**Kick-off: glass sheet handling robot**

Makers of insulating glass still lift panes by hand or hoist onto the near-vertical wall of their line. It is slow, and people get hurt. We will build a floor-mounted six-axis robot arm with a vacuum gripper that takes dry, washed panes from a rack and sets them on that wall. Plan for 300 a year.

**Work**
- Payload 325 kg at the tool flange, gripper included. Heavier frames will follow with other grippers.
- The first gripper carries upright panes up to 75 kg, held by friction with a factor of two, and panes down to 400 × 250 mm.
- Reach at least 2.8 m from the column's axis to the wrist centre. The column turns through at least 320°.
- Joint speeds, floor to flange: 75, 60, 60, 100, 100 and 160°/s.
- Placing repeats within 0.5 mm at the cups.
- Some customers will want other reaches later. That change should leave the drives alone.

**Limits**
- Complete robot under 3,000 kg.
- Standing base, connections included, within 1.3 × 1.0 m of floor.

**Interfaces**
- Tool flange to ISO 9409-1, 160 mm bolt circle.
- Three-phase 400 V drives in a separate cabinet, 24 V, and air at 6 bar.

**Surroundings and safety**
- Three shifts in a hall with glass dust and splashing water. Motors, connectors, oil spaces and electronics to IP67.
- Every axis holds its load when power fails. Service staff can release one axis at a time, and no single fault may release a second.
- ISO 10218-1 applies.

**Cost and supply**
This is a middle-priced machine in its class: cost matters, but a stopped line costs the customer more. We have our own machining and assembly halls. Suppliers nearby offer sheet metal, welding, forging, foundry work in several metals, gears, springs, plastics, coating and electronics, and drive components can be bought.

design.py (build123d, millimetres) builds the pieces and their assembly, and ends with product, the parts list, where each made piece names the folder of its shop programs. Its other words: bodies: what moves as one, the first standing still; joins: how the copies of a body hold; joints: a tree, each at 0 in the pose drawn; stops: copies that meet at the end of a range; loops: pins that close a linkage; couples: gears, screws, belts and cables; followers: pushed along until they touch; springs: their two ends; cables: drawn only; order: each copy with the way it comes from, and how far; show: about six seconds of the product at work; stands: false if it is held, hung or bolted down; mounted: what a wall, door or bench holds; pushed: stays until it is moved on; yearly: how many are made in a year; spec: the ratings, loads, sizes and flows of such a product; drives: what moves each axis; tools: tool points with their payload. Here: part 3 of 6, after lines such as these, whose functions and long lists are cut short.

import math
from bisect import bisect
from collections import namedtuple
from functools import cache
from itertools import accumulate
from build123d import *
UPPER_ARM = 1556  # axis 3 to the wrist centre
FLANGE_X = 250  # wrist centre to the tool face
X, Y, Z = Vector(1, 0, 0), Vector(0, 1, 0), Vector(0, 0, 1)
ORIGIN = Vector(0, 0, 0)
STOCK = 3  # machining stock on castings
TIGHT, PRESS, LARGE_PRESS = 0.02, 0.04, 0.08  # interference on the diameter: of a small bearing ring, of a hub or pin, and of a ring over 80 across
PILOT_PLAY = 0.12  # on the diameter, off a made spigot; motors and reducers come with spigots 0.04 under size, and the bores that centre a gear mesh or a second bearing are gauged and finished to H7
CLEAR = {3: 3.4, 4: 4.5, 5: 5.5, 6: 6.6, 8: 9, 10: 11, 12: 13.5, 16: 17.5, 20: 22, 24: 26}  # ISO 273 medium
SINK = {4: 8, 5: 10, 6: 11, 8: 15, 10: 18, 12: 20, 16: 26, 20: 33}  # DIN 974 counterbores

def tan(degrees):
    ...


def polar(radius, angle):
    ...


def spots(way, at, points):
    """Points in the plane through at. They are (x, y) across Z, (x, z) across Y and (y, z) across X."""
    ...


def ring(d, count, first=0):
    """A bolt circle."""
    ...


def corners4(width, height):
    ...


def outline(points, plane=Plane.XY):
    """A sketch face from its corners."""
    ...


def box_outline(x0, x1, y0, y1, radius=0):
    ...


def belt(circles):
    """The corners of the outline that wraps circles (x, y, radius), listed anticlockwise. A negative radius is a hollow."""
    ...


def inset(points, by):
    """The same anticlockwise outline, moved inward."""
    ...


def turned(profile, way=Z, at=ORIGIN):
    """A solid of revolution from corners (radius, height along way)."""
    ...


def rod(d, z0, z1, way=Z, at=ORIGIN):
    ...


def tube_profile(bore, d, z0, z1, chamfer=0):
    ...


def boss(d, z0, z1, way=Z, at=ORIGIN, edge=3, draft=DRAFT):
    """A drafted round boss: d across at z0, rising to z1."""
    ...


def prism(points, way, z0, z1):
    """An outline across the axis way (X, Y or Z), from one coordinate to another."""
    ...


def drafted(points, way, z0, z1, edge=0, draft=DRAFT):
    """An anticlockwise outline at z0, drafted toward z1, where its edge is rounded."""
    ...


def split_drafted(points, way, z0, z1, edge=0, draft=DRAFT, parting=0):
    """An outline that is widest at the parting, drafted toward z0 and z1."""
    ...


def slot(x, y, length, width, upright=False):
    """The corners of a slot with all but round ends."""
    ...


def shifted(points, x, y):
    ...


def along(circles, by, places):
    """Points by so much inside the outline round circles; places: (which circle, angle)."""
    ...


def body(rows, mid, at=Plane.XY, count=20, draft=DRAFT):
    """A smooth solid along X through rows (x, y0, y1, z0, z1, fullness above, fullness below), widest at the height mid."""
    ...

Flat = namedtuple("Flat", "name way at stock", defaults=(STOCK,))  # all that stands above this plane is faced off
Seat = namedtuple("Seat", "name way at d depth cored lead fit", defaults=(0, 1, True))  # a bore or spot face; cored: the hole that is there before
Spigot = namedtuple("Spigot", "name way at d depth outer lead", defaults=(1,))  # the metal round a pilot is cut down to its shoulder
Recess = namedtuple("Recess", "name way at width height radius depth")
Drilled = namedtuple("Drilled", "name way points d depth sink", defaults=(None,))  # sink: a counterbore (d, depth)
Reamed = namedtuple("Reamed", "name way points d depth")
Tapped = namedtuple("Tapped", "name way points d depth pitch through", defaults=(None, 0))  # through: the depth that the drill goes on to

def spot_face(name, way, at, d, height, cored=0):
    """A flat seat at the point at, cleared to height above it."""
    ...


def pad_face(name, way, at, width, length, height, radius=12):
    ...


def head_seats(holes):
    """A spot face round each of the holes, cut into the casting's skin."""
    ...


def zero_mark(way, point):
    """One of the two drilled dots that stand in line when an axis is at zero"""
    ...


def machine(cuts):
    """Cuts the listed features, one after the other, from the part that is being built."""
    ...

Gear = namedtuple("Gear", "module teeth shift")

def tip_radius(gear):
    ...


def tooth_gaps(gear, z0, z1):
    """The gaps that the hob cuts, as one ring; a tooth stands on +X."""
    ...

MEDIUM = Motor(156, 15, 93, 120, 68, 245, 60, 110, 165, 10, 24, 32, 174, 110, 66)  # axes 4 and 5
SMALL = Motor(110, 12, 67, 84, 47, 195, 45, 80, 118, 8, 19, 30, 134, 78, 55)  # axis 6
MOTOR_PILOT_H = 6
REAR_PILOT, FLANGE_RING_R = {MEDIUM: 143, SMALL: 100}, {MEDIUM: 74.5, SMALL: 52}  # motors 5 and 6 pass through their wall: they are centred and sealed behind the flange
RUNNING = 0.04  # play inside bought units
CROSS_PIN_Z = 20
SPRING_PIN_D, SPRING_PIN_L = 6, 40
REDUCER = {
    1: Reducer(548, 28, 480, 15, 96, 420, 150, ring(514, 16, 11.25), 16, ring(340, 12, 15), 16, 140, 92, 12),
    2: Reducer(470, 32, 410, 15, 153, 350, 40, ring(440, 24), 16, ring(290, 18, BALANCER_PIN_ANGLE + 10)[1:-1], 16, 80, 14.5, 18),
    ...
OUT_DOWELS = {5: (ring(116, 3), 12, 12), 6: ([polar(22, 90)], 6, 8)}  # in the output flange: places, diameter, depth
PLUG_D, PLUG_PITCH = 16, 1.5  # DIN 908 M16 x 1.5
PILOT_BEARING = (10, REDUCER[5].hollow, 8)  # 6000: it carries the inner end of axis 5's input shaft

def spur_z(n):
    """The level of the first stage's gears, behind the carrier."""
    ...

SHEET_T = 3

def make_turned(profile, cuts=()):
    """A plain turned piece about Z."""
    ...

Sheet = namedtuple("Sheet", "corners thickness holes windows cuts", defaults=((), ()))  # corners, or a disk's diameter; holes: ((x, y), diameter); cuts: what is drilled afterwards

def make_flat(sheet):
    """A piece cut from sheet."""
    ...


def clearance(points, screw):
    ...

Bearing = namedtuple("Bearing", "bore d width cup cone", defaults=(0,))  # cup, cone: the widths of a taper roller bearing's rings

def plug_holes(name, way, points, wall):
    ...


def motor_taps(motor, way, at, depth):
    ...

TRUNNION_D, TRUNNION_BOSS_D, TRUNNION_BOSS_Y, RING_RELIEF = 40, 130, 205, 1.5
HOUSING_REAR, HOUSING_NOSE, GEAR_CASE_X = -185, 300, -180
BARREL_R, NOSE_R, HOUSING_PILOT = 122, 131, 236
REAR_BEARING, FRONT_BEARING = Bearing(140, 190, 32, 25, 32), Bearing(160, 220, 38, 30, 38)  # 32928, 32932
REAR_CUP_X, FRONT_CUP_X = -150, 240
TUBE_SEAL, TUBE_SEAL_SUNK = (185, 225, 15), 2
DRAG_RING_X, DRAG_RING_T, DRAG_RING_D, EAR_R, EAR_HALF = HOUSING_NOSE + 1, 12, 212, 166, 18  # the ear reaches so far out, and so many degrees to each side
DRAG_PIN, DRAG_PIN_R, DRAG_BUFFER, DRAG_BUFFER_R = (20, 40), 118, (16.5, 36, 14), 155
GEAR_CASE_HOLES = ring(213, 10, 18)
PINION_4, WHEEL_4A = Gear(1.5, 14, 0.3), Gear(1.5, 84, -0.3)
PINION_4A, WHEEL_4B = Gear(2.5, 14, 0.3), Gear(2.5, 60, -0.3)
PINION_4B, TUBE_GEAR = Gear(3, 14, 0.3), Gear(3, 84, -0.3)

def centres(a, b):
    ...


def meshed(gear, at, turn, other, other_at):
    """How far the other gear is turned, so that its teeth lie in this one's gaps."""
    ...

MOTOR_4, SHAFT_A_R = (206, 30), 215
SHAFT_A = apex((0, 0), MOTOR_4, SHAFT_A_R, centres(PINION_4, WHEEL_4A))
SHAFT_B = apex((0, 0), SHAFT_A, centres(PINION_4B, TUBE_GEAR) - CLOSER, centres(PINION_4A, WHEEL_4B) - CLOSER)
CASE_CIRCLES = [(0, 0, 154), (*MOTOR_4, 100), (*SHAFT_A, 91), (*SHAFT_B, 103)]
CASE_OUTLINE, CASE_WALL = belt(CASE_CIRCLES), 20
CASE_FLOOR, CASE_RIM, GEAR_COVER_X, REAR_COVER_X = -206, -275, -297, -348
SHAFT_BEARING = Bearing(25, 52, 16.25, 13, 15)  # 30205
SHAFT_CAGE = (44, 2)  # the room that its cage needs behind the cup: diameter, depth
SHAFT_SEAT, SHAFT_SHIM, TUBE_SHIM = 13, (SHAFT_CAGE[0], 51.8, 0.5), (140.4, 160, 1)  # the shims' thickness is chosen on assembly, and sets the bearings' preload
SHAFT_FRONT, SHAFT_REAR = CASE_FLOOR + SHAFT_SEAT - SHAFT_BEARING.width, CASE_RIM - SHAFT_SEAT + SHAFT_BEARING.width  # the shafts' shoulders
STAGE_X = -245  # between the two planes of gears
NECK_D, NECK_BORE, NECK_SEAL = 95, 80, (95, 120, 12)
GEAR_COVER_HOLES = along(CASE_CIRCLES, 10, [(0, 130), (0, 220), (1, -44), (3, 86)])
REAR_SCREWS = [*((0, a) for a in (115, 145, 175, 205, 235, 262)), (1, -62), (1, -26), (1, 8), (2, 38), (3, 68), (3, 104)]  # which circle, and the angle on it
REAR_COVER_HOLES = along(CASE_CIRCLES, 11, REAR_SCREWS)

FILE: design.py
CASE_DOWELS = along(CASE_CIRCLES, 10, [(0, 190), (2, 18)])
GUIDE_HOLES = ring(138, 3, 90)
PLUGS_4 = spots(X, X * GEAR_CASE_X, [(35, 160), (128, -78)])
MOTOR_4_AT = spots(X, X * GEAR_CASE_X, [MOTOR_4])[0]
MOTOR_4_TAPS = motor_taps(MEDIUM, X, MOTOR_4_AT, 18)
GEAR_CASE_SINK, GEAR_CASE_EYE = 11, 165
GEAR_COVER_TAPS = Tapped("covers", -X, spots(X, X * CASE_RIM, GEAR_COVER_HOLES + REAR_COVER_HOLES), 8, 20)


def shaft_seats(way, x, tight, depth):
    """The two in one wall, open toward way."""
    mouths = spots(X, X * x, (SHAFT_A, SHAFT_B))
    return [*(Seat("shaft bearing", way, point, SHAFT_BEARING.d - tight, depth, 0, 0.5) for point in mouths), *(Seat("bearing's cage", way, point - way * depth, *SHAFT_CAGE, 0, 0, False) for point in mouths)]


GEAR_CASE_CUTS = [
    Flat("rim", -X, X * CASE_RIM),
    *shaft_seats(-X, CASE_FLOOR, TIGHT, SHAFT_SEAT),
    Drilled("arm housing", -X, spots(X, X * CASE_FLOOR, GEAR_CASE_HOLES), CLEAR[10], GEAR_CASE_X - CASE_FLOOR, (SINK[10], GEAR_CASE_SINK)),
    GEAR_COVER_TAPS, Reamed("dowels", -X, spots(X, X * CASE_RIM, CASE_DOWELS), 8, 13),
    Flat("front", X, X * GEAR_CASE_X),
    Seat("arm housing", X, X * GEAR_CASE_X, HOUSING_PILOT, GEAR_CASE_X - HOUSING_REAR, 180),
    Seat("motor 4 pilot", X, MOTOR_4_AT, MEDIUM.pilot, MOTOR_PILOT_H + 1, 0),
    Seat("pinion 4", X, MOTOR_4_AT - X * (MOTOR_PILOT_H + 1), 42, 20, 0, 0, False),
    MOTOR_4_TAPS, plug_holes("oil plugs 4", X, PLUGS_4, 27),
]
GUIDE_TAPS = Tapped("cable guide", -X, spots(X, X * GEAR_COVER_X, GUIDE_HOLES), 6, 14)
GEAR_COVER_SINK = 9
GEAR_COVER_CUTS = [
    Flat("joint face", X, X * CASE_RIM),
    *shaft_seats(X, CASE_RIM, PRESS, SHAFT_SEAT + SHAFT_SHIM[2]),
    Seat("seal", X, X * CASE_RIM, NECK_SEAL[1], CASE_RIM - GEAR_COVER_X + STOCK + 0.5, NECK_SEAL[1] - 8),
    Reamed("dowels", X, spots(X, X * CASE_RIM, CASE_DOWELS), 8, 13),
    Flat("outside", -X, X * GEAR_COVER_X),
    Drilled("screws", -X, spots(X, X * GEAR_COVER_X, GEAR_COVER_HOLES), CLEAR[8], CASE_RIM - GEAR_COVER_X, (SINK[8], GEAR_COVER_SINK)),
    Drilled("rear cover's screws", -X, spots(X, X * GEAR_COVER_X, REAR_COVER_HOLES), CLEAR[8], CASE_RIM - GEAR_COVER_X),
    GUIDE_TAPS,
]
COVER_FLANGE, COVER_WALL, REAR_BOSS_H = 8, 6, 23
REAR_NOTCH = box_outline(40, 110, -190, -90, 10)  # the harness's way in
REAR_COVER_CUTS = [
    Flat("joint face", X, X * GEAR_COVER_X),
    Drilled("screws", X, spots(X, X * GEAR_COVER_X, REAR_COVER_HOLES), CLEAR[8], REAR_BOSS_H),
]


def gear_case_outside():
    with BuildPart() as case:
        add(drafted(CASE_OUTLINE, X, CASE_RIM - STOCK, GEAR_CASE_X + STOCK, 10, 1.2))
        add(turned([(0, CASE_FLOOR - 1), (GEAR_CASE_EYE / 2, CASE_FLOOR - 1), (GEAR_CASE_EYE / 2 + 0.4, -192), (90, -192), (90.5, GEAR_CASE_X + 5), (0, GEAR_CASE_X + 5)], X), mode=Mode.SUBTRACT)
    return case.part


def gear_case_room():
    return drafted(inset(CASE_OUTLINE, CASE_WALL), X, CASE_RIM - STOCK - 1, CASE_FLOOR, 3, 1.2)


@cache
def gear_case_casting():
    return gear_case_outside() - gear_case_room()


def make_gear_case():
    with BuildPart() as case:
        add(gear_case_casting())
        machine(GEAR_CASE_CUTS)
    return case.part


@cache
def gear_cover_casting():
    with BuildPart() as cover:
        add(drafted(CASE_OUTLINE, X, CASE_RIM + STOCK, GEAR_COVER_X - STOCK))
        add(boss(NECK_SEAL[1] - 6, GEAR_COVER_X - STOCK - 1, CASE_RIM + STOCK + 1, X, edge=0), mode=Mode.SUBTRACT)
    return cover.part


def make_gear_cover():
    with BuildPart() as cover:
        add(gear_cover_casting())
        machine(GEAR_COVER_CUTS)
    return cover.part


def tray(corners, way, rim, top, margin, edge, draft):
    """The outside and the room of a cast cover that is open toward rim: a flange, and a dome that stands margin inside it."""
    up = math.copysign(1, top - rim)
    with BuildPart() as cover:
        add(drafted(corners, way, rim - up * STOCK, rim + up * COVER_FLANGE, 2))
        add(drafted(inset(corners, margin - COVER_FLANGE / 2 * tan(draft)), way, rim + up * COVER_FLANGE / 2, top, edge, draft))
    return cover.part, drafted(inset(corners, margin + COVER_WALL - (COVER_FLANGE + STOCK + 1) * tan(draft)), way, rim - up * (STOCK + 1), top - up * COVER_WALL, max(edge - COVER_WALL, 3), draft)


def rear_cover_bodies():
    outside, room = tray(inset(CASE_OUTLINE, 2), X, GEAR_COVER_X, REAR_COVER_X, 17, 12, 14)
    bosses = [drafted(belt([(*hole, 8.5), (*root, 13)]), X, GEAR_COVER_X - COVER_FLANGE / 2, GEAR_COVER_X - REAR_BOSS_H) for hole, root in zip(REAR_COVER_HOLES, along(CASE_CIRCLES, 26, REAR_SCREWS))]
    return outside + bosses, room + drafted(REAR_NOTCH, X, GEAR_COVER_X + STOCK + 1, GEAR_COVER_X - 34, 8)


@cache
def rear_cover_casting():
    outside, room = rear_cover_bodies()
    return outside - room


def make_rear_cover():
    with BuildPart() as cover:
        add(rear_cover_casting())
        machine(REAR_COVER_CUTS)
    return cover.part


def make_drag_ring():
    with BuildPart() as drag_ring:
        with BuildSketch():
            Circle(EAR_R)
            Polygon((0, 0), polar(2 * EAR_R, -90 - EAR_HALF), polar(2 * EAR_R, -90 + EAR_HALF), align=None, mode=Mode.INTERSECT)
            Circle(DRAG_RING_D / 2)
            Circle(TUBE_SEAL[0] / 2 + 0.4, mode=Mode.SUBTRACT)
        extrude(amount=DRAG_RING_T)
    return drag_ring.part


GUIDE_DISK_D, GUIDE_DISK_T, GUIDE_HOLE_D, GUIDE_SLOT_W = 156, 8, 15, 9
GUIDE_WAYS, WASHER_6_T = ring(52, 5, 54), 1.6


def make_cable_guide():
    with BuildPart() as disk:
        with BuildSketch():
            Circle(GUIDE_DISK_D / 2)
            with Locations((0, 0), *GUIDE_WAYS):
                Circle(GUIDE_HOLE_D / 2, mode=Mode.SUBTRACT)
            with PolarLocations(60, 5, 54):
                Rectangle(68, GUIDE_SLOT_W, mode=Mode.SUBTRACT)
            with Locations(*GUIDE_HOLES):
                Circle(CLEAR[6] / 2, mode=Mode.SUBTRACT)
        extrude(amount=GUIDE_DISK_T)
    return disk.part


# Shafts and gears lie about Z, with the housing's X as their z.
Hub = namedtuple("Hub", "bore key seat_depth key_z")  # a wheel's pressed seat; key: width, height and length, DIN 6885 A
HUBS = {"A": Hub(28, (8, 7, 28), 4, (STAGE_X + SHAFT_FRONT) / 2), "B": Hub(36, (10, 8, 22), 5, (STAGE_X - 1 + SHAFT_REAR) / 2)}
BORE_A, BORE_B = (hub.bore for hub in HUBS.values())
JOURNAL_R, JOURNAL_L = (SHAFT_BEARING.bore + TIGHT) / 2, 15


def seat_r(hub):
    return (hub.bore + PRESS) / 2


def pinion_shaft(gear, hub, teeth_end, step, seat_end):
    """Journal, pinion, the wheel's seat and the other journal."""
    way, tip = math.copysign(1, seat_end - teeth_end), tip_radius(gear)
    return [(0, teeth_end - way * JOURNAL_L), (JOURNAL_R, teeth_end - way * JOURNAL_L, -1), (JOURNAL_R, teeth_end), (tip, teeth_end), (tip, step), (seat_r(hub), step), (seat_r(hub), seat_end, -0.5), (JOURNAL_R, seat_end),
            (JOURNAL_R, seat_end + way * JOURNAL_L, -1), (0, seat_end + way * JOURNAL_L)]


def keyseat(hub):
    width, _, length = hub.key
    return Recess("keyseat", X, (seat_r(hub), 0, hub.key_z), width, length, width / 2 - 0.01, hub.seat_depth)


Toothed = namedtuple("Toothed", "gear profile teeth keyway cuts", defaults=(0, ()))  # teeth: from, to; keyway: the bore that has one
TUBE_END = REAR_CUP_X - REAR_BEARING.width - 6
TUBE_GEAR_HOLES = ring(116, 12, 15)
TUBE_GEAR_SINK, TUBE_GEAR_PILOT = 24, REAR_BEARING.bore + LARGE_PRESS + 0.06
TUBE_GEAR_RIM = REAR_CUP_X - REAR_BEARING.width - TUBE_SHIM[2]
PINION_BORE, PINION_HUB_R, PINION_HUB_Z = MEDIUM.shaft + 0.02, 18, (5, MEDIUM.shaft_length + 3)
PINION_4_Z = (GEAR_CASE_X - STAGE_X - 15, GEAR_CASE_X - STAGE_X)  # from the motor's flange
CROSS_PIN = Drilled("cross pin", Y, [Vector(0, PINION_HUB_R, CROSS_PIN_Z)], SPRING_PIN_D, 2 * PINION_HUB_R + 1)
PINION_NECK_R = tip_radius(PINION_4) - 2.25 * PINION_4.module - 0.5
GEARS = {
    "Shaft 4A": Toothed(PINION_4A, pinion_shaft(PINION_4A, HUBS["A"], SHAFT_REAR, STAGE_X, SHAFT_FRONT), (SHAFT_REAR, STAGE_X), cuts=[keyseat(HUBS["A"])]),
    "Shaft 4B": Toothed(PINION_4B, pinion_shaft(PINION_4B, HUBS["B"], SHAFT_FRONT, STAGE_X - 1, SHAFT_REAR), (STAGE_X - 1, SHAFT_FRONT), cuts=[keyseat(HUBS["B"])]),
    "Wheel 4A": Toothed(WHEEL_4A, [(BORE_A / 2, STAGE_X, -0.5), (tip_radius(WHEEL_4A), STAGE_X), (tip_radius(WHEEL_4A), STAGE_X + 18), (22, STAGE_X + 18, 2), (22, SHAFT_FRONT, -1), (BORE_A / 2, SHAFT_FRONT, -0.5)], (STAGE_X, STAGE_X + 18), BORE_A),
    "Wheel 4B": Toothed(WHEEL_4B, [(BORE_B / 2, SHAFT_REAR, -0.5), (24, SHAFT_REAR), (24, SHAFT_REAR + 1), (tip_radius(WHEEL_4B), SHAFT_REAR + 1), (tip_radius(WHEEL_4B), STAGE_X - 1), (BORE_B / 2, STAGE_X - 1, -0.5)], (SHAFT_REAR + 1, STAGE_X - 1), BORE_B),
    "Tube gear": Toothed(TUBE_GEAR, [(NECK_BORE / 2, GEAR_COVER_X + 2, -2), (NECK_D / 2, GEAR_COVER_X + 2, -1.5), (NECK_D / 2, STAGE_X, 1), (tip_radius(TUBE_GEAR), STAGE_X), (tip_radius(TUBE_GEAR), CASE_FLOOR - 3), (80, CASE_FLOOR - 3, 2),
                                     (80, TUBE_GEAR_RIM, -1), (TUBE_GEAR_PILOT / 2, TUBE_GEAR_RIM, -0.5), (TUBE_GEAR_PILOT / 2, TUBE_END), (NECK_BORE / 2, TUBE_END, -2)], (STAGE_X, CASE_FLOOR - 3),
                         cuts=[Drilled("tube", -Z, spots(Z, Z * STAGE_X, TUBE_GEAR_HOLES), CLEAR[10], TUBE_END - STAGE_X, (SINK[10], TUBE_GEAR_SINK))]),
    "Pinion 4": Toothed(PINION_4, [(PINION_BORE / 2, PINION_HUB_Z[0], -0.5), (PINION_HUB_R, PINION_HUB_Z[0], -1), (PINION_HUB_R, PINION_HUB_Z[1] + 1, -5), (PINION_NECK_R, PINION_HUB_Z[1] + 1), (PINION_NECK_R, PINION_4_Z[0]), (tip_radius(PINION_4), PINION_4_Z[0]),
                                   (tip_radius(PINION_4), PINION_4_Z[1]), (0, PINION_4_Z[1]), (0, MEDIUM.shaft_length), (PINION_BORE / 2, MEDIUM.shaft_length)], PINION_4_Z, cuts=[CROSS_PIN]),
}


def keyway(bore):
    """Width, and depth from the axis: DIN 6885."""
    return (10 if bore > 30 else 8, bore / 2 + 3.3) if bore > 22 else (6, bore / 2 + 2.8)


def make_gear(name):
    toothed = GEARS[name]
    with BuildPart() as gear:
        revolve(outline(toothed.profile, Plane.XZ), Axis.Z)
        machine(toothed.cuts)
        if toothed.keyway:
            width, depth = keyway(toothed.keyway)
            add(prism(box_outline(0, depth, -width / 2, width / 2), Z, -400, 400), mode=Mode.SUBTRACT)
        add(tooth_gaps(toothed.gear, *toothed.teeth), mode=Mode.SUBTRACT)
    return gear.part


def make_shaft_4a():
    return make_gear("Shaft 4A")


def make_shaft_4b():
    return make_gear("Shaft 4B")


def make_wheel_4a():
    return make_gear("Wheel 4A")


def make_wheel_4b():
    return make_gear("Wheel 4B")


def make_tube_gear():
    return make_gear("Tube gear")


def make_pinion_4():
    return make_gear("Pinion 4")


def make_key(width, height, length):
    with BuildPart() as key:
        with BuildSketch():
            SlotOverall(length, width)
        extrude(amount=height)
        chamfer(key.faces().sort_by(Axis.Z)[0].edges() + key.faces().sort_by(Axis.Z)[-1].edges(), 0.3)
    return key.part


def taper_races(bearing):
    """Radius of the outer raceway at the cup's back and at its mouth."""
    return bearing.d / 2 - 0.16 * (bearing.d - bearing.bore) - 0.5, bearing.d / 2 - 0.05 * (bearing.d - bearing.bore)


def make_bearing_cup(bearing):
    """Bought taper roller bearing: the cup's back on z = 0."""
    back, mouth = taper_races(bearing)
    return make_turned([(back, 0), (bearing.d / 2, 0, 1), (bearing.d / 2, bearing.cup), (mouth, bearing.cup)])


def make_bearing_cone(bearing):
    back, mouth = taper_races(bearing)
    at = lambda z: back + (mouth - back) * z / bearing.cup - 0.04
    rib, nose = bearing.bore / 2 + 0.2 * (bearing.d - bearing.bore), bearing.width - bearing.cone
    return make_turned([(bearing.bore / 2, nose), (at(nose), nose), (at(bearing.cup), bearing.cup), (rib, bearing.cup + 1), (rib, bearing.width), (bearing.bore / 2, bearing.width, 1)])


def make_lip_seal(shaft, d, width):
    """Bought radial shaft seal, its air side on z = 0. Its rubber jacket and its lip press."""
    rim, lip = d / 2 + 0.2, shaft / 2 - 0.6
    return make_turned([(shaft / 2 + 0.3, 0), (rim, 0, -0.5), (rim, width, -0.5), (rim - 2, width), (rim - 2, 2), (lip + 3, 2), (lip + 3, width - 2), (lip, width - 2)])


# ================================================================ arm tube and extender, about Z, with the housing's X as their z
TUBE_D, EXTENDER_D, ARM_FLANGE_D, ARM_FLANGE_T, ARM_PILOT = 200, 184, 255, 30, 172
TUBE_FRONT, WRIST_REAR = 590, 925
TUBE_SHOULDER = FRONT_CUP_X + FRONT_BEARING.width
ARM_FLANGE_HOLES = ring(224, 12, 15)
TUBE_OUTSIDE = [(0, TUBE_END - STOCK), (73, TUBE_END - STOCK), (73, -140), (75, -130), (75, 215), (83, 232), (83, TUBE_SHOULDER - 5), (96, TUBE_SHOULDER - 3), (96, 300), (TUBE_D / 2, 311), (TUBE_D / 2, TUBE_FRONT - ARM_FLANGE_T - 14, 12),
                (ARM_FLANGE_D / 2 + STOCK, TUBE_FRONT - ARM_FLANGE_T), (ARM_FLANGE_D / 2 + STOCK, TUBE_FRONT + STOCK), (0, TUBE_FRONT + STOCK)]
TUBE_ROOM = [(0, TUBE_END - 70), (50, TUBE_END - 70), (50, TUBE_END + 2), (46, TUBE_END + 10), (46, 250), (64, 330), (80, 370), (80, TUBE_FRONT + 70), (0, TUBE_FRONT + 70)]
TUBE_WINDOW_Z, TUBE_WINDOW_D, TUBE_WINDOW_TURN = 420, 64, 30
REAR_SEAT_R, FRONT_SEAT_R = (REAR_BEARING.bore + LARGE_PRESS) / 2, (FRONT_BEARING.bore + LARGE_PRESS) / 2
TUBE_REAR_SEAT = [(REAR_SEAT_R - 1, TUBE_END), (REAR_SEAT_R, TUBE_END + 1), (REAR_SEAT_R, REAR_CUP_X + 4), (76, REAR_CUP_X + 26)]
TUBE_LUG_X, TUBE_LUG_R = DRAG_RING_X + DRAG_RING_T + 1, 136  # the shoulder behind which the drag ring runs, and the lug for the pin that takes it along
TUBE_LUG, TUBE_LUG_WAY = box_outline(30, 88, TUBE_LUG_X - STOCK, TUBE_LUG_X + 40, 8), X.rotate(Axis.Z, 90 - TUBE_WINDOW_TURN)
TUBE_FRONT_SEAT = [(FRONT_SEAT_R - 2, 216), (FRONT_SEAT_R, 236), (FRONT_SEAT_R, TUBE_SHOULDER), (TUBE_SEAL[0] / 2 - 1.5, TUBE_SHOULDER), (TUBE_SEAL[0] / 2, TUBE_SHOULDER + 3), (TUBE_SEAL[0] / 2, TUBE_LUG_X), (TUBE_LUG_R + 2, TUBE_LUG_X)]
TUBE_FLANGE = [(ARM_FLANGE_D / 2 - 1, TUBE_FRONT), (ARM_FLANGE_D / 2, TUBE_FRONT - 1), (ARM_FLANGE_D / 2, TUBE_FRONT - ARM_FLANGE_T - 5)]
TUBE_PILOT = [(ARM_PILOT / 2 + 1, TUBE_FRONT), (ARM_PILOT / 2, TUBE_FRONT - 1), (ARM_PILOT / 2, TUBE_FRONT - 6), (78, TUBE_FRONT - 6)]
TUBE_GEAR_TAPS = Tapped("tube gear", -Z, spots(Z, Z * TUBE_END, TUBE_GEAR_HOLES), 10, 26)
TUBE_FLANGE_TAPS = Tapped("extender", Z, spots(Z, Z * TUBE_FRONT, ARM_FLANGE_HOLES), 12, 23)
DRAG_PIN_HOLE = Reamed("drag pin", -Z, [TUBE_LUG_WAY * DRAG_PIN_R + Z * TUBE_LUG_X], DRAG_PIN[0], DRAG_PIN[1] - DRAG_RING_T)
TUBE_HOLES = [TUBE_GEAR_TAPS, TUBE_FLANGE_TAPS, DRAG_PIN_HOLE, zero_mark(TUBE_LUG_WAY, TUBE_LUG_WAY * TUBE_LUG_R + Z * (TUBE_LUG_X + 6))]
EXTENDER_L = WRIST_REAR - TUBE_FRONT
EXTENDER_ROOM_R, EXTENDER_SPOT_R = 72, 101


def both_ends(points):
    """A contour of the extender, and the same at its other end."""
    return points + [(p[0], -p[1], *p[2:]) for p in points[::-1]]


EXTENDER_OUTSIDE = both_ends([(0, EXTENDER_L / 2 + 5 + STOCK), (ARM_PILOT / 2 + STOCK, EXTENDER_L / 2 + 5 + STOCK), (ARM_PILOT / 2 + STOCK, EXTENDER_L / 2 + STOCK), (ARM_FLANGE_D / 2 + STOCK, EXTENDER_L / 2 + STOCK),
                              (ARM_FLANGE_D / 2 + STOCK, EXTENDER_L / 2 - ARM_FLANGE_T - 2), (EXTENDER_D / 2, EXTENDER_L / 2 - ARM_FLANGE_T - 9, 8)])
EXTENDER_PILOT_R = (ARM_PILOT - PILOT_PLAY) / 2
EXTENDER_END = [(EXTENDER_PILOT_R - 1, EXTENDER_L / 2 + 5), (EXTENDER_PILOT_R, EXTENDER_L / 2 + 4), (EXTENDER_PILOT_R, EXTENDER_L / 2), (ARM_FLANGE_D / 2 - 1, EXTENDER_L / 2), (ARM_FLANGE_D / 2, EXTENDER_L / 2 - 1), (ARM_FLANGE_D / 2, EXTENDER_L / 2 - ARM_FLANGE_T - 4)]
EXTENDER_HOLES = [Drilled("flange", way, spots(Z, way * (EXTENDER_L / 2), ARM_FLANGE_HOLES), CLEAR[12], ARM_FLANGE_T + 1) for way in (Z, -Z)]


def outside_of(contour, end=None):
    """What the lathe takes off outside a contour, and beyond the end face at end."""
    (r, z), last = contour[0], contour[-1][1]
    beyond = z + math.copysign(30, z - last)
    return turned([*contour, (170, last), *([(170, beyond), (0, beyond), (0, z)] if end else [(170, z)])])


def tube_room():
    return turned(TUBE_ROOM) + rod(TUBE_WINDOW_D, 0, 150, X, Z * TUBE_WINDOW_Z)


@cache
def tube_outside():
    with BuildPart() as tube:
        revolve(outline(TUBE_OUTSIDE, Plane.XZ), Axis.Z)
        add(drafted(TUBE_LUG, Y, 30, TUBE_LUG_R) & rod(2 * TUBE_LUG_R, 0, TUBE_FRONT))
    return tube.part

def make_arm_tube():
    with BuildPart() as tube:
        add(tube_outside())
        add(tube_room(), mode=Mode.SUBTRACT)
        add([outside_of(TUBE_REAR_SEAT, True), outside_of(TUBE_FRONT_SEAT), outside_of(TUBE_FLANGE, True)], mode=Mode.SUBTRACT)
        add(turned([*TUBE_PILOT, (0, TUBE_FRONT - 6), (0, TUBE_FRONT)]), mode=Mode.SUBTRACT)
        machine(TUBE_HOLES)
    return tube.part


def make_extender():
    heads = EXTENDER_L / 2 - ARM_FLANGE_T
    with BuildPart() as extender:
        revolve(outline(EXTENDER_OUTSIDE, Plane.XZ), Axis.Z)
        add(rod(2 * EXTENDER_ROOM_R, -EXTENDER_L, EXTENDER_L), mode=Mode.SUBTRACT)
        for side in (1, -1):
            add(outside_of([(r, side * z) for r, z in EXTENDER_END], True), mode=Mode.SUBTRACT)
        add(turned(tube_profile(2 * EXTENDER_SPOT_R, 340, -heads, heads)), mode=Mode.SUBTRACT)
        machine(EXTENDER_HOLES)
    return extender.part


def make_window_plug():
    """Bought rubber plug that is pressed into the tube's cast window; about the tube's axis, the window on +X."""
    with BuildPart() as plug:
        add(rod(TUBE_WINDOW_D + 14, 0, 150, X) & turned(tube_profile(TUBE_D, TUBE_D + 6, -60, 60)))
        add(rod(TUBE_WINDOW_D + 3, 0, 150, X) & turned(tube_profile(TUBE_D - 30, TUBE_D + 2, -60, 60)))
    return plug.part


# ================================================================ wrist housing, about the wrist centre
WRIST_FLANGE_X = WRIST_REAR - UPPER_ARM
WRIST_RIGHT, WRIST_LEFT, FORK_Y, CROTCH_X = -130, 125, 103, -150
WRIST_AXIS = Plane(ORIGIN, X, Y)
WRIST_ROWS = [(x, -half, half, right, left, n_left, n_right) for x, half, right, left, n_left, n_right in (
    (-612, 124, -124, 122, 2.1, 2.1), (-560, 128, -124, 121, 2.4, 2.3), (-480, 134, -124, 120, 3.4, 3), (-380, 137, -124, 120, 4.4, 4), (-250, 137, -124, 120, 4.6, 4.6), (-120, 130, -124, 120, 4.6, 4.6), (-40, 112, -124, 120, 4.6, 4.6))]
WRIST_ROOM_ROWS = [(x, -half, half, right, left, n, n) for x, half, right, left, n in (
    (-604, 84, -84, 84, 2), (-570, 104, -100, 100, 2.2), (-480, 118, -104, 104, 2.9), (-380, 121, -104, 104, 3.6), (-260, 116, -104, 104, 4), (-176, 113, -104, 104, 4))]
WRIST_FLANGE = [(0, WRIST_FLANGE_X - STOCK), (129, WRIST_FLANGE_X - STOCK), (129, WRIST_FLANGE_X + 30, 8), (112, WRIST_FLANGE_X + 50), (0, WRIST_FLANGE_X + 50)]
PINION_5, IDLER_5, WHEEL_5 = Gear(2.5, 24, 0), Gear(2.5, 72, 0), Gear(2.5, 56, 0)
IDLER_X = -centres(WHEEL_5, IDLER_5)
MOTOR_5_X = IDLER_X - centres(IDLER_5, PINION_5)
RIGHT_CIRCLES, LEFT_CIRCLES = [(0, 0, 135), (MOTOR_5_X, 0, 120)], [(0, 0, 116), (-395, 0, 100)]
RIGHT_LAND, LEFT_LAND = belt(RIGHT_CIRCLES), belt(LEFT_CIRCLES)
LAND_DRAFT = 1.2
GEAR_5_Y, GEAR_5_W, RIGHT_COVER_Y, LEFT_COVER_Y = -175, 16, -201, 147
RIGHT_COVER_HOLES = [*along(RIGHT_CIRCLES, 8, [(0, a) for a in (-87, -45, 0, 45, 87)] + [(1, a) for a in (93, 135, 180, 225, 267)]), (-140, 119.5), (-140, -119.5)]
LEFT_COVER_HOLES = [*along(LEFT_CIRCLES, 11, [(0, -50), (0, 50), (1, 130), (1, 230)]), (-190, 97), (-190, -97)]
SERVICE_WINDOW, CROTCH_WINDOW_D = slot(-315, 0, 250, 156), 136
MOTOR_5_WINDOW = REAR_PILOT[MEDIUM]
RIGHT_COVER_DOWELS = along(RIGHT_CIRCLES, 8, [(0, 22), (1, 202)])
CONNECTOR_6, CONNECTOR_6_SIZE, CONNECTOR_6_HOLES, CONNECTOR_6_LUG = Vector(-140, WRIST_LEFT, 44), (64, 44, 14), [(0, 30), (0, -30)], 3  # where motor 6's leads are plugged in, under the cable cover
SUPPORT_BEARING = Bearing(70, 100, 16, 16)  # 61914
SUPPORT_PILOT, SUPPORT_FLANGE, SUPPORT_FLANGE_T, SUPPORT_BORE = 90, 126, 10, 52
SUPPORT_HOLES = ring(108, 6)
IDLER_PIN_D, IDLER_SEAT = 30, 22
DAMPER_5_D, DAMPER_5_H = 30, 20
SCOOP_X, SCOOP_ROWS = -195, [(128, 80, 52), (142, 150, 84)]  # above and below the crotch: height, and half the length and width there
DAMPERS_5 = spots(X, X * CROTCH_X, [(0, 112), (0, -112)])
WRIST_FLANGE_TAPS = Tapped("extender", -X, spots(X, X * WRIST_FLANGE_X, ARM_FLANGE_HOLES), 12, 23)
CASE_5_TAPS = Tapped("gearbox 5 case", -Y, spots(Y, Y * WRIST_RIGHT, REDUCER[5].case_holes), 8, 17)
MOTOR_5_TAPS = motor_taps(MEDIUM, -Y, (MOTOR_5_X, WRIST_RIGHT, 0), 18)
RIGHT_COVER_TAPS = Tapped("gear cover", -Y, spots(Y, Y * WRIST_RIGHT, RIGHT_COVER_HOLES), 6, 14)
LEFT_COVER_TAPS = Tapped("cable cover", Y, spots(Y, Y * WRIST_LEFT, LEFT_COVER_HOLES), 6, 13)
SUPPORT_TAPS = Tapped("support", Y, spots(Y, Y * (WRIST_LEFT - SUPPORT_FLANGE_T), SUPPORT_HOLES), 6, 14, through=16)
IDLER_TAP = Tapped("idler's screw", -Y, [Vector(IDLER_X, WRIST_RIGHT + IDLER_SEAT, 0)], 8, 17)
DAMPER_5_TAPS = Tapped("dampers", X, DAMPERS_5, 8, 14)
CONNECTOR_6_TAPS = Tapped("motor 6's connector", Y, spots(Y, CONNECTOR_6, CONNECTOR_6_HOLES), 6, 11)
RIGHT_DOWEL_HOLES = Reamed("gear cover's dowels", -Y, spots(Y, Y * WRIST_RIGHT, RIGHT_COVER_DOWELS), 6, 9)
WRIST_CUTS = [
    Flat("gear cover's face", -Y, Y * WRIST_RIGHT),
    Seat("gearbox 5", -Y, Y * WRIST_RIGHT, REDUCER[5].barrel, -WRIST_RIGHT - FORK_Y + 1, REDUCER[5].barrel - 8),
    Seat("motor 5", -Y, (MOTOR_5_X, WRIST_RIGHT, 0), MOTOR_5_WINDOW, 30, REAR_PILOT[MEDIUM] - 8, 0.5),
    Seat("idler pin", -Y, (IDLER_X, WRIST_RIGHT, 0), IDLER_PIN_D, IDLER_SEAT, 0),
    pad_face("cable cover's face", Y, (-190, WRIST_LEFT, 0), 630, 250, STOCK + 1),
    Seat("support's flange", Y, Y * WRIST_LEFT, SUPPORT_FLANGE + 2, SUPPORT_FLANGE_T, SUPPORT_PILOT - 8, 0, False),
    Seat("support", Y, Y * (WRIST_LEFT - SUPPORT_FLANGE_T), SUPPORT_PILOT, WRIST_LEFT - SUPPORT_FLANGE_T - FORK_Y + 1, SUPPORT_PILOT - 8),
    spot_face("flange", -X, X * WRIST_FLANGE_X, 268, 4, 160),
    Seat("extender", -X, X * WRIST_FLANGE_X, ARM_PILOT, 6, 160),
    WRIST_FLANGE_TAPS, CASE_5_TAPS, MOTOR_5_TAPS, IDLER_TAP, RIGHT_COVER_TAPS, LEFT_COVER_TAPS, SUPPORT_TAPS, DAMPER_5_TAPS, CONNECTOR_6_TAPS, RIGHT_DOWEL_HOLES,
    zero_mark(Z, (0, FORK_Y + 6, LEFT_CIRCLES[0][2])),
]


@cache
def wrist_outside():
    lean = tan(LAND_DRAFT)
    with BuildPart() as wrist:
        add(body(WRIST_ROWS, 0, WRIST_AXIS, 14))
        add(turned(WRIST_FLANGE, X))
        add(drafted(inset(RIGHT_LAND, WRIST_RIGHT * lean), Y, 0, WRIST_RIGHT - STOCK, draft=LAND_DRAFT))
        add(drafted(inset(LEFT_LAND, -WRIST_LEFT * lean), Y, 0, WRIST_LEFT + STOCK, draft=LAND_DRAFT))
    return wrist.part


def wrist_fork():
    return prism(box_outline(CROTCH_X, 220, -FORK_Y, FORK_Y, 24), Z, -180, 180)


def wrist_scoops():
    return [Solid.make_loft([Wire.make_ellipse(a, b, Plane((SCOOP_X, 0, side * z), X, Z)) for z, a, b in SCOOP_ROWS], ruled=True) for side in (1, -1)]


def wrist_windows():
    return [rod(REDUCER[5].barrel - 8, -175, 0, Y), rod(SUPPORT_PILOT - 8, 0, 170, Y), rod(REAR_PILOT[MEDIUM] - 8, -175, 0, Y, X * MOTOR_5_X), prism(SERVICE_WINDOW, Y, 60, 170),
            rod(160, WRIST_FLANGE_X - 50, -590, X), rod(CROTCH_WINDOW_D, -200, -100, X)]


def wrist_room():
    return body(WRIST_ROOM_ROWS, 0, WRIST_AXIS, 12)


@cache
def wrist_casting():
    with BuildPart() as wrist:
        add(wrist_outside())
        add(wrist_fork(), mode=Mode.SUBTRACT)
        add(wrist_scoops(), mode=Mode.SUBTRACT)
        add(wrist_room(), mode=Mode.SUBTRACT)
        add(wrist_windows(), mode=Mode.SUBTRACT)
    return wrist.part


def make_wrist_housing():
    with BuildPart() as wrist:
        add(wrist_casting())
        machine(WRIST_CUTS)
    return wrist.part


INPUT_BEARING, IDLER_BEARING = Bearing(20, 42, 12, 12), Bearing(25, 52, 15, 15)  # 6004, 6205
INPUT_BEARING_Y = RIGHT_COVER_Y + COVER_WALL
COVER_BOSS_H, IDLER_DOME_D = 13, 84  # inside the dome stands the idler's screw
PLUGS_5 = spots(Y, Y * (RIGHT_COVER_Y - 9), [(-82, 72), (-232, -66)])
RIGHT_COVER_CUTS = [
    Flat("joint face", Y, Y * WRIST_RIGHT),
    Seat("input bearing", Y, Y * INPUT_BEARING_Y, INPUT_BEARING.d - TIGHT / 2, INPUT_BEARING.width, 0, 0),
    Seat("room for its inner ring", Y, Y * (INPUT_BEARING_Y - INPUT_BEARING.width), INPUT_BEARING.d - 6, RING_RELIEF, 0, 0, False),
    Reamed("dowels", Y, spots(Y, Y * WRIST_RIGHT, RIGHT_COVER_DOWELS), 6, COVER_FLANGE + 1),
    Drilled("screws", Y, spots(Y, Y * WRIST_RIGHT, RIGHT_COVER_HOLES), CLEAR[6], COVER_FLANGE),
    Tapped("oil plugs 5", -Y, PLUGS_5, PLUG_D, 18, PLUG_PITCH, 19),
]
LEFT_COVER_SEAT = WRIST_LEFT + 10
SPARE_TAPS = Tapped("for a hose holder", Y, spots(Y, Y * LEFT_COVER_Y, [(-215, 0), (-215, 56)]), 6, COVER_WALL + 2)  # blanked with screws
LEFT_COVER_CUTS = [
    Flat("joint face", -Y, Y * WRIST_LEFT),
    Drilled("screws", Y, spots(Y, Y * LEFT_COVER_Y, LEFT_COVER_HOLES), CLEAR[6], LEFT_COVER_Y - WRIST_LEFT, (SINK[6], LEFT_COVER_Y - LEFT_COVER_SEAT)), SPARE_TAPS,
]


def right_cover_bodies():
    outside, room = tray(RIGHT_LAND, Y, WRIST_RIGHT, RIGHT_COVER_Y, 14, 12, 1.5)
    with BuildPart() as cover:
        add(outside)
        add([boss(d, RIGHT_COVER_Y + 2, RIGHT_COVER_Y - COVER_BOSS_H, Y, X * x, 4, 10) for x, d in ((0, 70), (IDLER_X, IDLER_DOME_D + 2 * COVER_WALL))])
        add([boss(34, RIGHT_COVER_Y + 2, point.Y, Y, (point.X, 0, point.Z), 2, 10) for point in PLUGS_5])
    return cover.part, room + boss(IDLER_DOME_D, INPUT_BEARING_Y + 2, INPUT_BEARING_Y - COVER_BOSS_H, Y, X * IDLER_X, draft=10)


@cache
def right_cover_casting():
    outside, room = right_cover_bodies()
    return outside - room


def make_wrist_gear_cover():
    with BuildPart() as cover:
        add(right_cover_casting())
        machine(RIGHT_COVER_CUTS)
    return cover.part


def left_cover_bodies():
    return drafted(LEFT_LAND, Y, WRIST_LEFT - STOCK, LEFT_COVER_Y, 14, 4), drafted(inset(LEFT_LAND, 19), Y, WRIST_LEFT - STOCK - 1, LEFT_COVER_Y - COVER_WALL, 8, 4)


@cache
def left_cover_casting():
    outside, room = left_cover_bodies()
    return outside - room


def make_wrist_cable_cover():
    with BuildPart() as cover:
        add(left_cover_casting())
        machine(LEFT_COVER_CUTS)
    return cover.part


# The wrist's gears lie about Z, with the wrist's -Y as their z; the pinion's z counts from the motor's flange.
MOTOR_5_Y = WRIST_RIGHT - MEDIUM.flange_t
CASE_5_Y = WRIST_RIGHT - REDUCER[5].flange_t
TEETH_5 = (-GEAR_5_Y, GEAR_5_W - GEAR_5_Y)
PINION_5_TEETH = tuple(z + MOTOR_5_Y for z in TEETH_5)
WHEEL_5_BORE, IDLER_BORE, IDLER_JOURNAL_R = 20, IDLER_BEARING.d - TIGHT, (IDLER_BEARING.bore + TIGHT / 2) / 2
# The idler's bearing is held both ways: its outer ring between a lip and a circlip, its inner ring by a washer and a screw, which also draws the pin home
IDLER_HUB_R, IDLER_HUB, IDLER_END = 34, (TEETH_5[0] - 7, TEETH_5[1] + 2), TEETH_5[0] + IDLER_BEARING.width
CIRCLIP = (46, 55, 2)  # DIN 472 for a bore 52
CIRCLIP_GROOVE = (CIRCLIP[1] / 2, TEETH_5[0] - CIRCLIP[2] - 0.15, TEETH_5[0])
IDLER_WASHER_T = 5
IDLER_WASHER = [(CLEAR[8] / 2, 0), (15, 0), (15, IDLER_WASHER_T, -0.5), (CLEAR[8] / 2, IDLER_WASHER_T)]
GEARS.update({
    "Pinion 5": Toothed(PINION_5, [(PINION_BORE / 2, PINION_HUB_Z[0], -0.5), (PINION_HUB_R, PINION_HUB_Z[0], -1), (PINION_HUB_R, PINION_5_TEETH[0]), (tip_radius(PINION_5), PINION_5_TEETH[0]), (tip_radius(PINION_5), PINION_5_TEETH[1]),
                                   (PINION_BORE / 2, PINION_5_TEETH[1], -0.5)], PINION_5_TEETH, cuts=[CROSS_PIN]),
    "Idler 5": Toothed(IDLER_5, [(IDLER_BORE / 2, IDLER_HUB[0], -0.5), (IDLER_HUB_R, IDLER_HUB[0], -1), (IDLER_HUB_R, TEETH_5[0], 1), (tip_radius(IDLER_5), TEETH_5[0]), (tip_radius(IDLER_5), TEETH_5[1]), (IDLER_HUB_R, TEETH_5[1]),
                                 (IDLER_HUB_R, IDLER_HUB[1], -0.5), (IDLER_BEARING.d / 2 - 3, IDLER_HUB[1]), (IDLER_BEARING.d / 2 - 3, IDLER_END), (IDLER_BORE / 2, IDLER_END)], TEETH_5),
    "Wheel 5": Toothed(WHEEL_5, [(WHEEL_5_BORE / 2, TEETH_5[0], -0.5), (tip_radius(WHEEL_5), TEETH_5[0]), (tip_radius(WHEEL_5), TEETH_5[1]), (13, TEETH_5[1]), (13, -INPUT_BEARING_Y), (WHEEL_5_BORE / 2, -INPUT_BEARING_Y, -0.5)], TEETH_5, WHEEL_5_BORE),
})
TURN_IDLER = meshed(WHEEL_5, (0, 0), 0, IDLER_5, (IDLER_X, 0))
TURN_5 = meshed(IDLER_5, (IDLER_X, 0), TURN_IDLER, PINION_5, (MOTOR_5_X, 0))
IDLER_FOOT, IDLER_SEAT_R = 1 - WRIST_RIGHT - IDLER_SEAT, (IDLER_PIN_D + PRESS) / 2
IDLER_PIN = [(CLEAR[8] / 2, IDLER_FOOT), (IDLER_SEAT_R, IDLER_FOOT, -1), (IDLER_SEAT_R, -WRIST_RIGHT), (19, -WRIST_RIGHT), (19, IDLER_HUB[0] - 2, -1), (16, IDLER_HUB[0] - 2), (16, TEETH_5[0]),
             (IDLER_JOURNAL_R, TEETH_5[0]), (IDLER_JOURNAL_R, IDLER_END - 0.5, -1), (CLEAR[8] / 2, IDLER_END - 0.5)]


def make_pinion_5():
    return make_gear("Pinion 5")


def make_idler_5():
    radius, z0, z1 = CIRCLIP_GROOVE
    with BuildPart() as idler:
        add(make_gear("Idler 5"))
        add(rod(2 * radius, z0, z1), mode=Mode.SUBTRACT)
    return idler.part


def make_wheel_5():
    return make_gear("Wheel 5")


def make_idler_pin():
    return make_turned(IDLER_PIN)


def make_idler_washer():
    return make_turned(IDLER_WASHER)


def make_input_shaft_5():
    """Part of gearbox 5: its input gear, with a keyed seat for the wheel, one journal in the carrier and one in the cover."""
    z0, z1 = (-CASE_5_Y - z for z in spur_z(5)[::-1])
    journal, carrier = (PILOT_BEARING[0] - RUNNING) / 2, REDUCER[5].pilot_h - CASE_5_Y
    with BuildPart() as shaft:
        add(turned([(0, carrier - PILOT_BEARING[2]), (journal, carrier - PILOT_BEARING[2], -0.5), (journal, z0), (REDUCER[5].input_r, z0, -1), (REDUCER[5].input_r, z1),
                    (13, z1 + 1), (13, TEETH_5[0]), (WHEEL_5_BORE / 2 + TIGHT / 4, TEETH_5[0]), (WHEEL_5_BORE / 2 + TIGHT / 4, INPUT_BEARING.width - INPUT_BEARING_Y - 0.5, -1), (0, INPUT_BEARING.width - INPUT_BEARING_Y - 0.5)]))
        add(prism(box_outline(0, keyway(WHEEL_5_BORE)[1] - 0.3, -3, 3), Z, *TEETH_5))
    return shaft.part


def make_connector_6():
    """Bought pair of plug and socket, its foot on z = 0."""
    length, width, height = CONNECTOR_6_SIZE
    with BuildPart() as connector:
        add(make_flat(Sheet(slot(0, 0, 2 * CONNECTOR_6_HOLES[0][1] + 16, 16, True), CONNECTOR_6_LUG, clearance(CONNECTOR_6_HOLES, 6))))
        Box(length, width, height, align=(Align.CENTER, Align.CENTER, Align.MIN))
    return connector.part


def raceway(bearing, play):
    """The inner ring's outside, with the groove that the balls run in."""
    section, w = bearing.d - bearing.bore, bearing.width
    land, floor = bearing.bore / 2 + 0.15 * section + play, bearing.bore / 2 + 0.1 * section + play
    return [(land, 0, -0.3), (land, 0.3 * w + play), (floor, 0.4 * w + play), (floor, 0.6 * w - play), (land, 0.7 * w - play), (land, w, -0.3)]


def make_outer_ring(bearing):
    """Bought bearing on z = 0: the outer ring with its balls or rollers and its seals."""
    return make_turned([(bearing.d / 2, bearing.width, -0.3), (bearing.d / 2, 0, -0.3), *raceway(bearing, RUNNING / 2)])


def make_inner_ring(bearing):
    return make_turned([(bearing.bore / 2, bearing.width, -0.3), (bearing.bore / 2, 0, -0.3), *raceway(bearing, 0)])


# ================================================================ tilt body and turning disk
TILT_SIDE, TILT_REAR, TILT_NOSE, TILT_NOSE_R = 80, -105, 165, 100
TILT_OUTLINE = belt([(0, 0, 93), (-110, 50, 25), (-110, -50, 25)])
TILT_CONE = [(0, 30), (72, 30), (82, 96, 20), (TILT_NOSE_R, 125, 20), (TILT_NOSE_R, TILT_NOSE + STOCK), (0, TILT_NOSE + STOCK)]
MOTOR_6_X = 105
MOTOR_6_SEAT, MOTOR_6_WINDOW = MOTOR_6_X - SMALL.flange_t, REAR_PILOT[SMALL]
TILT_EYE_D, TILT_REAR_EYE_D = 40, 78
TILT_ROOM = box_outline(-53, 53, -58, 58, 26)
TILT_NOSE_ROOM = [(0, 60), (MOTOR_6_WINDOW / 2 - 4, 60), (MOTOR_6_WINDOW / 2 - 4, MOTOR_6_SEAT + STOCK), (66, MOTOR_6_SEAT + STOCK), (66, 125), (76, 140), (76, 215), (0, 215)]
CARRIER_5_Y = CASE_5_Y + REDUCER[5].height
TILT_COVER_HOLES = corners4(120, 116)
TILT_COVER = Sheet(box_outline(-70, 70, -68, 68, 14), SHEET_T, clearance(TILT_COVER_HOLES, 6))
CARRIER_5_TAPS = Tapped("gearbox 5 carrier", -Y, spots(Y, Y * CARRIER_5_Y, REDUCER[5].out_holes), 12, 21, through=48)
CARRIER_5_DOWELS = Reamed("gearbox 5 dowels", -Y, spots(Y, Y * CARRIER_5_Y, OUT_DOWELS[5][0]), OUT_DOWELS[5][1], 13)
CARRIER_PIN = (CARRIER_5_DOWELS.d, 24)  # three spring pins share axis 5's torque with the screws, and give to the scatter of their holes
CASE_6_TAPS = Tapped("gearbox 6 case", X, spots(X, X * TILT_NOSE, REDUCER[6].case_holes), 8, 17)
MOTOR_6_TAPS = motor_taps(SMALL, X, X * MOTOR_6_SEAT, 15)
TILT_COVER_TAPS = Tapped("cover", -X, spots(X, X * TILT_REAR, TILT_COVER_HOLES), 6, 12)
PLUGS_6 = [plug_holes("oil plug 6", way, [X * 132 + way * TILT_NOSE_R], 32) for way in (Z, -Z)]
TILT_CUTS = [
    Flat("gearbox 6 flange", X, X * TILT_NOSE),
    Seat("gearbox 6 pilot", X, X * TILT_NOSE, REDUCER[6].barrel, REDUCER[6].pilot_h + 1, 152),
    spot_face("motor 6", X, X * MOTOR_6_SEAT, 138, 40, MOTOR_6_WINDOW - 8),
    Seat("motor 6 window", X, X * MOTOR_6_SEAT, MOTOR_6_WINDOW, 26, MOTOR_6_WINDOW - 8, 0.5),
    Seat("gearbox 5 carrier", -Y, Y * -TILT_SIDE, REDUCER[5].out, TILT_SIDE + CARRIER_5_Y, 60),
    Seat("support bearing", Y, Y * TILT_SIDE, SUPPORT_BEARING.d - TIGHT, SUPPORT_BEARING.width, 72),
    Seat("room for its inner ring", Y, Y * (TILT_SIDE - SUPPORT_BEARING.width), SUPPORT_BEARING.d - 6, RING_RELIEF, 72, 0, False),
    CARRIER_5_TAPS, CASE_6_TAPS, MOTOR_6_TAPS, TILT_COVER_TAPS, *PLUGS_6, CARRIER_5_DOWELS,
    zero_mark(Z, (0, TILT_SIDE - 14, 91)), zero_mark(Y, (TILT_NOSE - 6, TILT_NOSE_R, 0)),
]


def tilt_outside():
    with BuildPart() as tilt:
        add(split_drafted(TILT_OUTLINE, Y, -TILT_SIDE, TILT_SIDE, 10))
        split(bisect_by=Plane.YZ.offset(TILT_REAR))
        add(turned(TILT_CONE, X))
        add(boss(64, -TILT_SIDE - 1, -TILT_SIDE + 12, Y, edge=0, draft=10), mode=Mode.SUBTRACT)
    return tilt.part


def tilt_room():
    with BuildPart() as room:
        add([prism(TILT_ROOM, X, TILT_REAR + 10, MOTOR_6_SEAT - 24), rod(TILT_REAR_EYE_D, TILT_REAR - 50, 0, X)])
        add([turned(TILT_NOSE_ROOM, X), rod(76, 0, TILT_SIDE + 40, Y), rod(TILT_EYE_D, -TILT_SIDE - 30, 0, Y)])
    return room.part


@cache
def tilt_casting():
    return tilt_outside() - tilt_room()


def make_tilt_body():
    with BuildPart() as tilt:
        add(tilt_casting())
        machine(TILT_CUTS)
    return tilt.part


def make_tilt_cover():
    return make_flat(TILT_COVER)


# The support lies about Z, with the wrist's Y as its z. Its journal slides in the bearing, so that gearbox 5 alone places the tilt body sideways
SUPPORT_Y, SUPPORT_JOURNAL_R = WRIST_LEFT - SUPPORT_FLANGE_T, (SUPPORT_BEARING.bore - 1.5 * TIGHT) / 2
SUPPORT = [(SUPPORT_BORE / 2, TILT_SIDE - SUPPORT_BEARING.width, -2), (SUPPORT_JOURNAL_R, TILT_SIDE - SUPPORT_BEARING.width, -1), (SUPPORT_JOURNAL_R, TILT_SIDE + RING_RELIEF), (38.5, TILT_SIDE + RING_RELIEF), (38.5, FORK_Y - 6), ((SUPPORT_PILOT - PILOT_PLAY) / 2, FORK_Y - 6, -1),
           ((SUPPORT_PILOT - PILOT_PLAY) / 2, SUPPORT_Y), (SUPPORT_FLANGE / 2, SUPPORT_Y), (SUPPORT_FLANGE / 2, WRIST_LEFT, -0.5), (SUPPORT_BORE / 2, WRIST_LEFT, 10)]
SUPPORT_SINK = 6.5
SUPPORT_CUTS = [Drilled("screws", Z, spots(Z, Z * WRIST_LEFT, SUPPORT_HOLES), CLEAR[6], SUPPORT_FLANGE_T, (SINK[6], SUPPORT_SINK))]

# The disk lies about Z with its tool face on z = 0: ISO 9409-1-160-11-M12, pilot 100 H7, dowel 12 H7
DISK_D, DISK_PILOT, DISK_PILOT_H, TOOL_CIRCLE = 200, 100, 8, 160
DISK_SEAT = TILT_NOSE + REDUCER[6].height - FLANGE_X
TOOL_DOWEL, *TOOL_THREADS = ring(TOOL_CIRCLE, 12, 90)
TOOL_HOLES = ring(TOOL_CIRCLE, 6)  # the gripper takes every other thread
DISK_BORE = 20
DISK = [(DISK_BORE / 2, DISK_SEAT), (REDUCER[6].out / 2, DISK_SEAT), (REDUCER[6].out / 2, DISK_SEAT - 5, -0.5), (DISK_D / 2, DISK_SEAT - 5, -2), (DISK_D / 2, 0, -1), (DISK_PILOT / 2, 0, -1), (DISK_PILOT / 2, -DISK_PILOT_H), (DISK_BORE / 2, -DISK_PILOT_H)]
DISK_SINK = 9
TOOL_TAPS = Tapped("tool", Z, spots(Z, ORIGIN, TOOL_THREADS), 12, 22, through=26)
DISK_CUTS = [
    Drilled("gearbox 6 carrier", Z, spots(Z, Z * -DISK_PILOT_H, REDUCER[6].out_holes), CLEAR[10], -DISK_SEAT - DISK_PILOT_H, (SINK[10], DISK_SINK)),
    TOOL_TAPS, Reamed("dowel", Z, spots(Z, ORIGIN, [TOOL_DOWEL]), 12, 14),
    Reamed("carrier's dowel", Z, spots(Z, Z * -DISK_PILOT_H, OUT_DOWELS[6][0]), OUT_DOWELS[6][1], 1 - DISK_SEAT - DISK_PILOT_H),
    zero_mark(X, (DISK_D / 2, 0, DISK_SEAT + 3)),
]


def make_support():
    return make_turned(SUPPORT, SUPPORT_CUTS)


def make_turning_disk():
    return make_turned(DISK, DISK_CUTS)


# ================================================================ gripper, from the tool face
GRIPPER_W, GRIPPER_H, GRIPPER_BACK, GRIPPER_FLOOR, GRIPPER_RIM, GRIPPER_WALL, GRIPPER_PILOT_H = 380, 236, 12, 22, 118, 14, 6
GRIPPER_OUTLINE = box_outline(-GRIPPER_W / 2, GRIPPER_W / 2, -GRIPPER_H / 2, GRIPPER_H / 2, 24)
GRIPPER_EYE_D, GRIPPER_STEP, GRIPPER_STEP_X = 70, box_outline(12 - GRIPPER_W / 2, GRIPPER_W / 2 - 12, 12 - GRIPPER_H / 2, 14, 14), 4  # the back stands out below the hose
PLATE_AL = 10  # aluminium plate of the gripper and the hose rail
CUP_PLATE_HOLES = [(y, side * (GRIPPER_H - GRIPPER_WALL) / 2) for y in (-160, 0, 160) for side in (1, -1)]
CUP_PITCH = 140  # a cup spreads to 135 on the glass
SLIDING_CUPS, FIXED_CUPS = corners4(2 * CUP_PITCH, CUP_PITCH), [(0, CUP_PITCH / 2), (0, -CUP_PITCH / 2)]
TOOL_WASHER = (13, 30, 6)  # DIN 7349: it spreads each flange screw's load on the aluminium to 120 MPa
CUP_D, CUP_H, CUP_STROKE, CUP_HEX, CUP_HEX_H = 125, 22, 15, 17, 6
CUP_FRONT = GRIPPER_RIM + PLATE_AL
CUP_BACK = CUP_FRONT + CUP_STROKE + 5
PORT_D, PORT_PITCH, PORT_L = 13.16, 1.337, 9  # G1/4
CONNECTOR_BACK, CONNECTOR_AF, AIR_HOSE_D = 12, 22, 6  # a fixed cup's bulkhead connector: how far its push-in end stands behind the plate
CYLINDER_W, CYLINDER_L, CYLINDER_BORE, CYLINDER_ROD, CYLINDER_HOLES = 47, 55, 32, 18, corners4(32.5, 32.5)
CYLINDER_AIR_PORT = 11  # beside the vacuum port, in the rear face
AirUnit = namedtuple("AirUnit", "place width length height columns rows")  # its ports and plugs stand in columns and rows
AIR_UNITS = {"Valve terminal": AirUnit((-52, 0), 52, 110, 44, 3, 5), "Ejector": AirUnit((48, 0), 30, 110, 44, 1, 5), "Reservoir": AirUnit((120, 0), 90, 70, 48, 1, 1)}
AIR_PORT_PITCH, AIR_PORT_H = (17, 20), 5
HOSE_D, HOSE_ENTRY, HOSE_THREAD, HOSE_GLAND_OUT, HOSE_GLAND_BACK, HOSE_GLAND_W = 45, Vector(GRIPPER_BACK, 138, 64), 50, 40, 18, 66
FEELER, FEELER_STUD = Vector(GRIPPER_RIM - 14, 140, GRIPPER_H / 2), 10
GLASS = (1200, 900, 6)  # 16 kg. The six cups are rated for 85 kg of upright glass, by friction and with a factor of two; the arm's payload leaves room for larger frames


def air_unit_holes(unit):
    return [(0, side * (unit.length / 2 - 15)) for side in (1, -1)]


CUP_PLATE_TAPS = Tapped("cup plate", X, spots(X, X * GRIPPER_RIM, CUP_PLATE_HOLES), 6, 16)
TOOL_SCREW_HOLES = Drilled("tool flange", X, spots(X, X * GRIPPER_FLOOR, TOOL_HOLES), CLEAR[12], GRIPPER_FLOOR + STOCK)
FEELER_TAP = Tapped("feeler", Z, [FEELER], 8, GRIPPER_WALL + 3)
EXHAUST = Drilled("ejector's exhaust", Y, [Vector(72, GRIPPER_W / 2, 0)], 14, GRIPPER_WALL + 3)
GRIPPER_CUTS = [
    Flat("rim", X, X * GRIPPER_RIM), CUP_PLATE_TAPS, TOOL_SCREW_HOLES, *head_seats(TOOL_SCREW_HOLES),
    Flat("pilot's end", -X, X * -GRIPPER_PILOT_H),
    Spigot("tool flange", -X, X * -GRIPPER_PILOT_H, DISK_PILOT - PILOT_PLAY, GRIPPER_PILOT_H, DISK_D + 30),
    Reamed("dowel", -X, spots(X, ORIGIN, [TOOL_DOWEL]), 12, 14),
    Seat("hose", -X, HOSE_ENTRY, HOSE_THREAD + 0.5, GRIPPER_FLOOR - GRIPPER_BACK + 1, 0, 0, False), FEELER_TAP, EXHAUST,
]
CYLINDER_SCREWS = [point for cup in SLIDING_CUPS for point in shifted(CYLINDER_HOLES, *cup)]
AIR_UNIT_SCREWS = [point for unit in AIR_UNITS.values() for point in shifted(air_unit_holes(unit), *unit.place)]
CUP_PLATE = Sheet(GRIPPER_OUTLINE, PLATE_AL, [(cup, CUP_HEX + 5) for cup in SLIDING_CUPS], cuts=[
    Drilled("screws", Z, spots(Z, Z * PLATE_AL, CUP_PLATE_HOLES + CYLINDER_SCREWS + AIR_UNIT_SCREWS), CLEAR[6], PLATE_AL + 1),
    Tapped("fixed cups", Z, spots(Z, Z * PLATE_AL, FIXED_CUPS), PLUG_D, PLATE_AL + 3, PLUG_PITCH)])
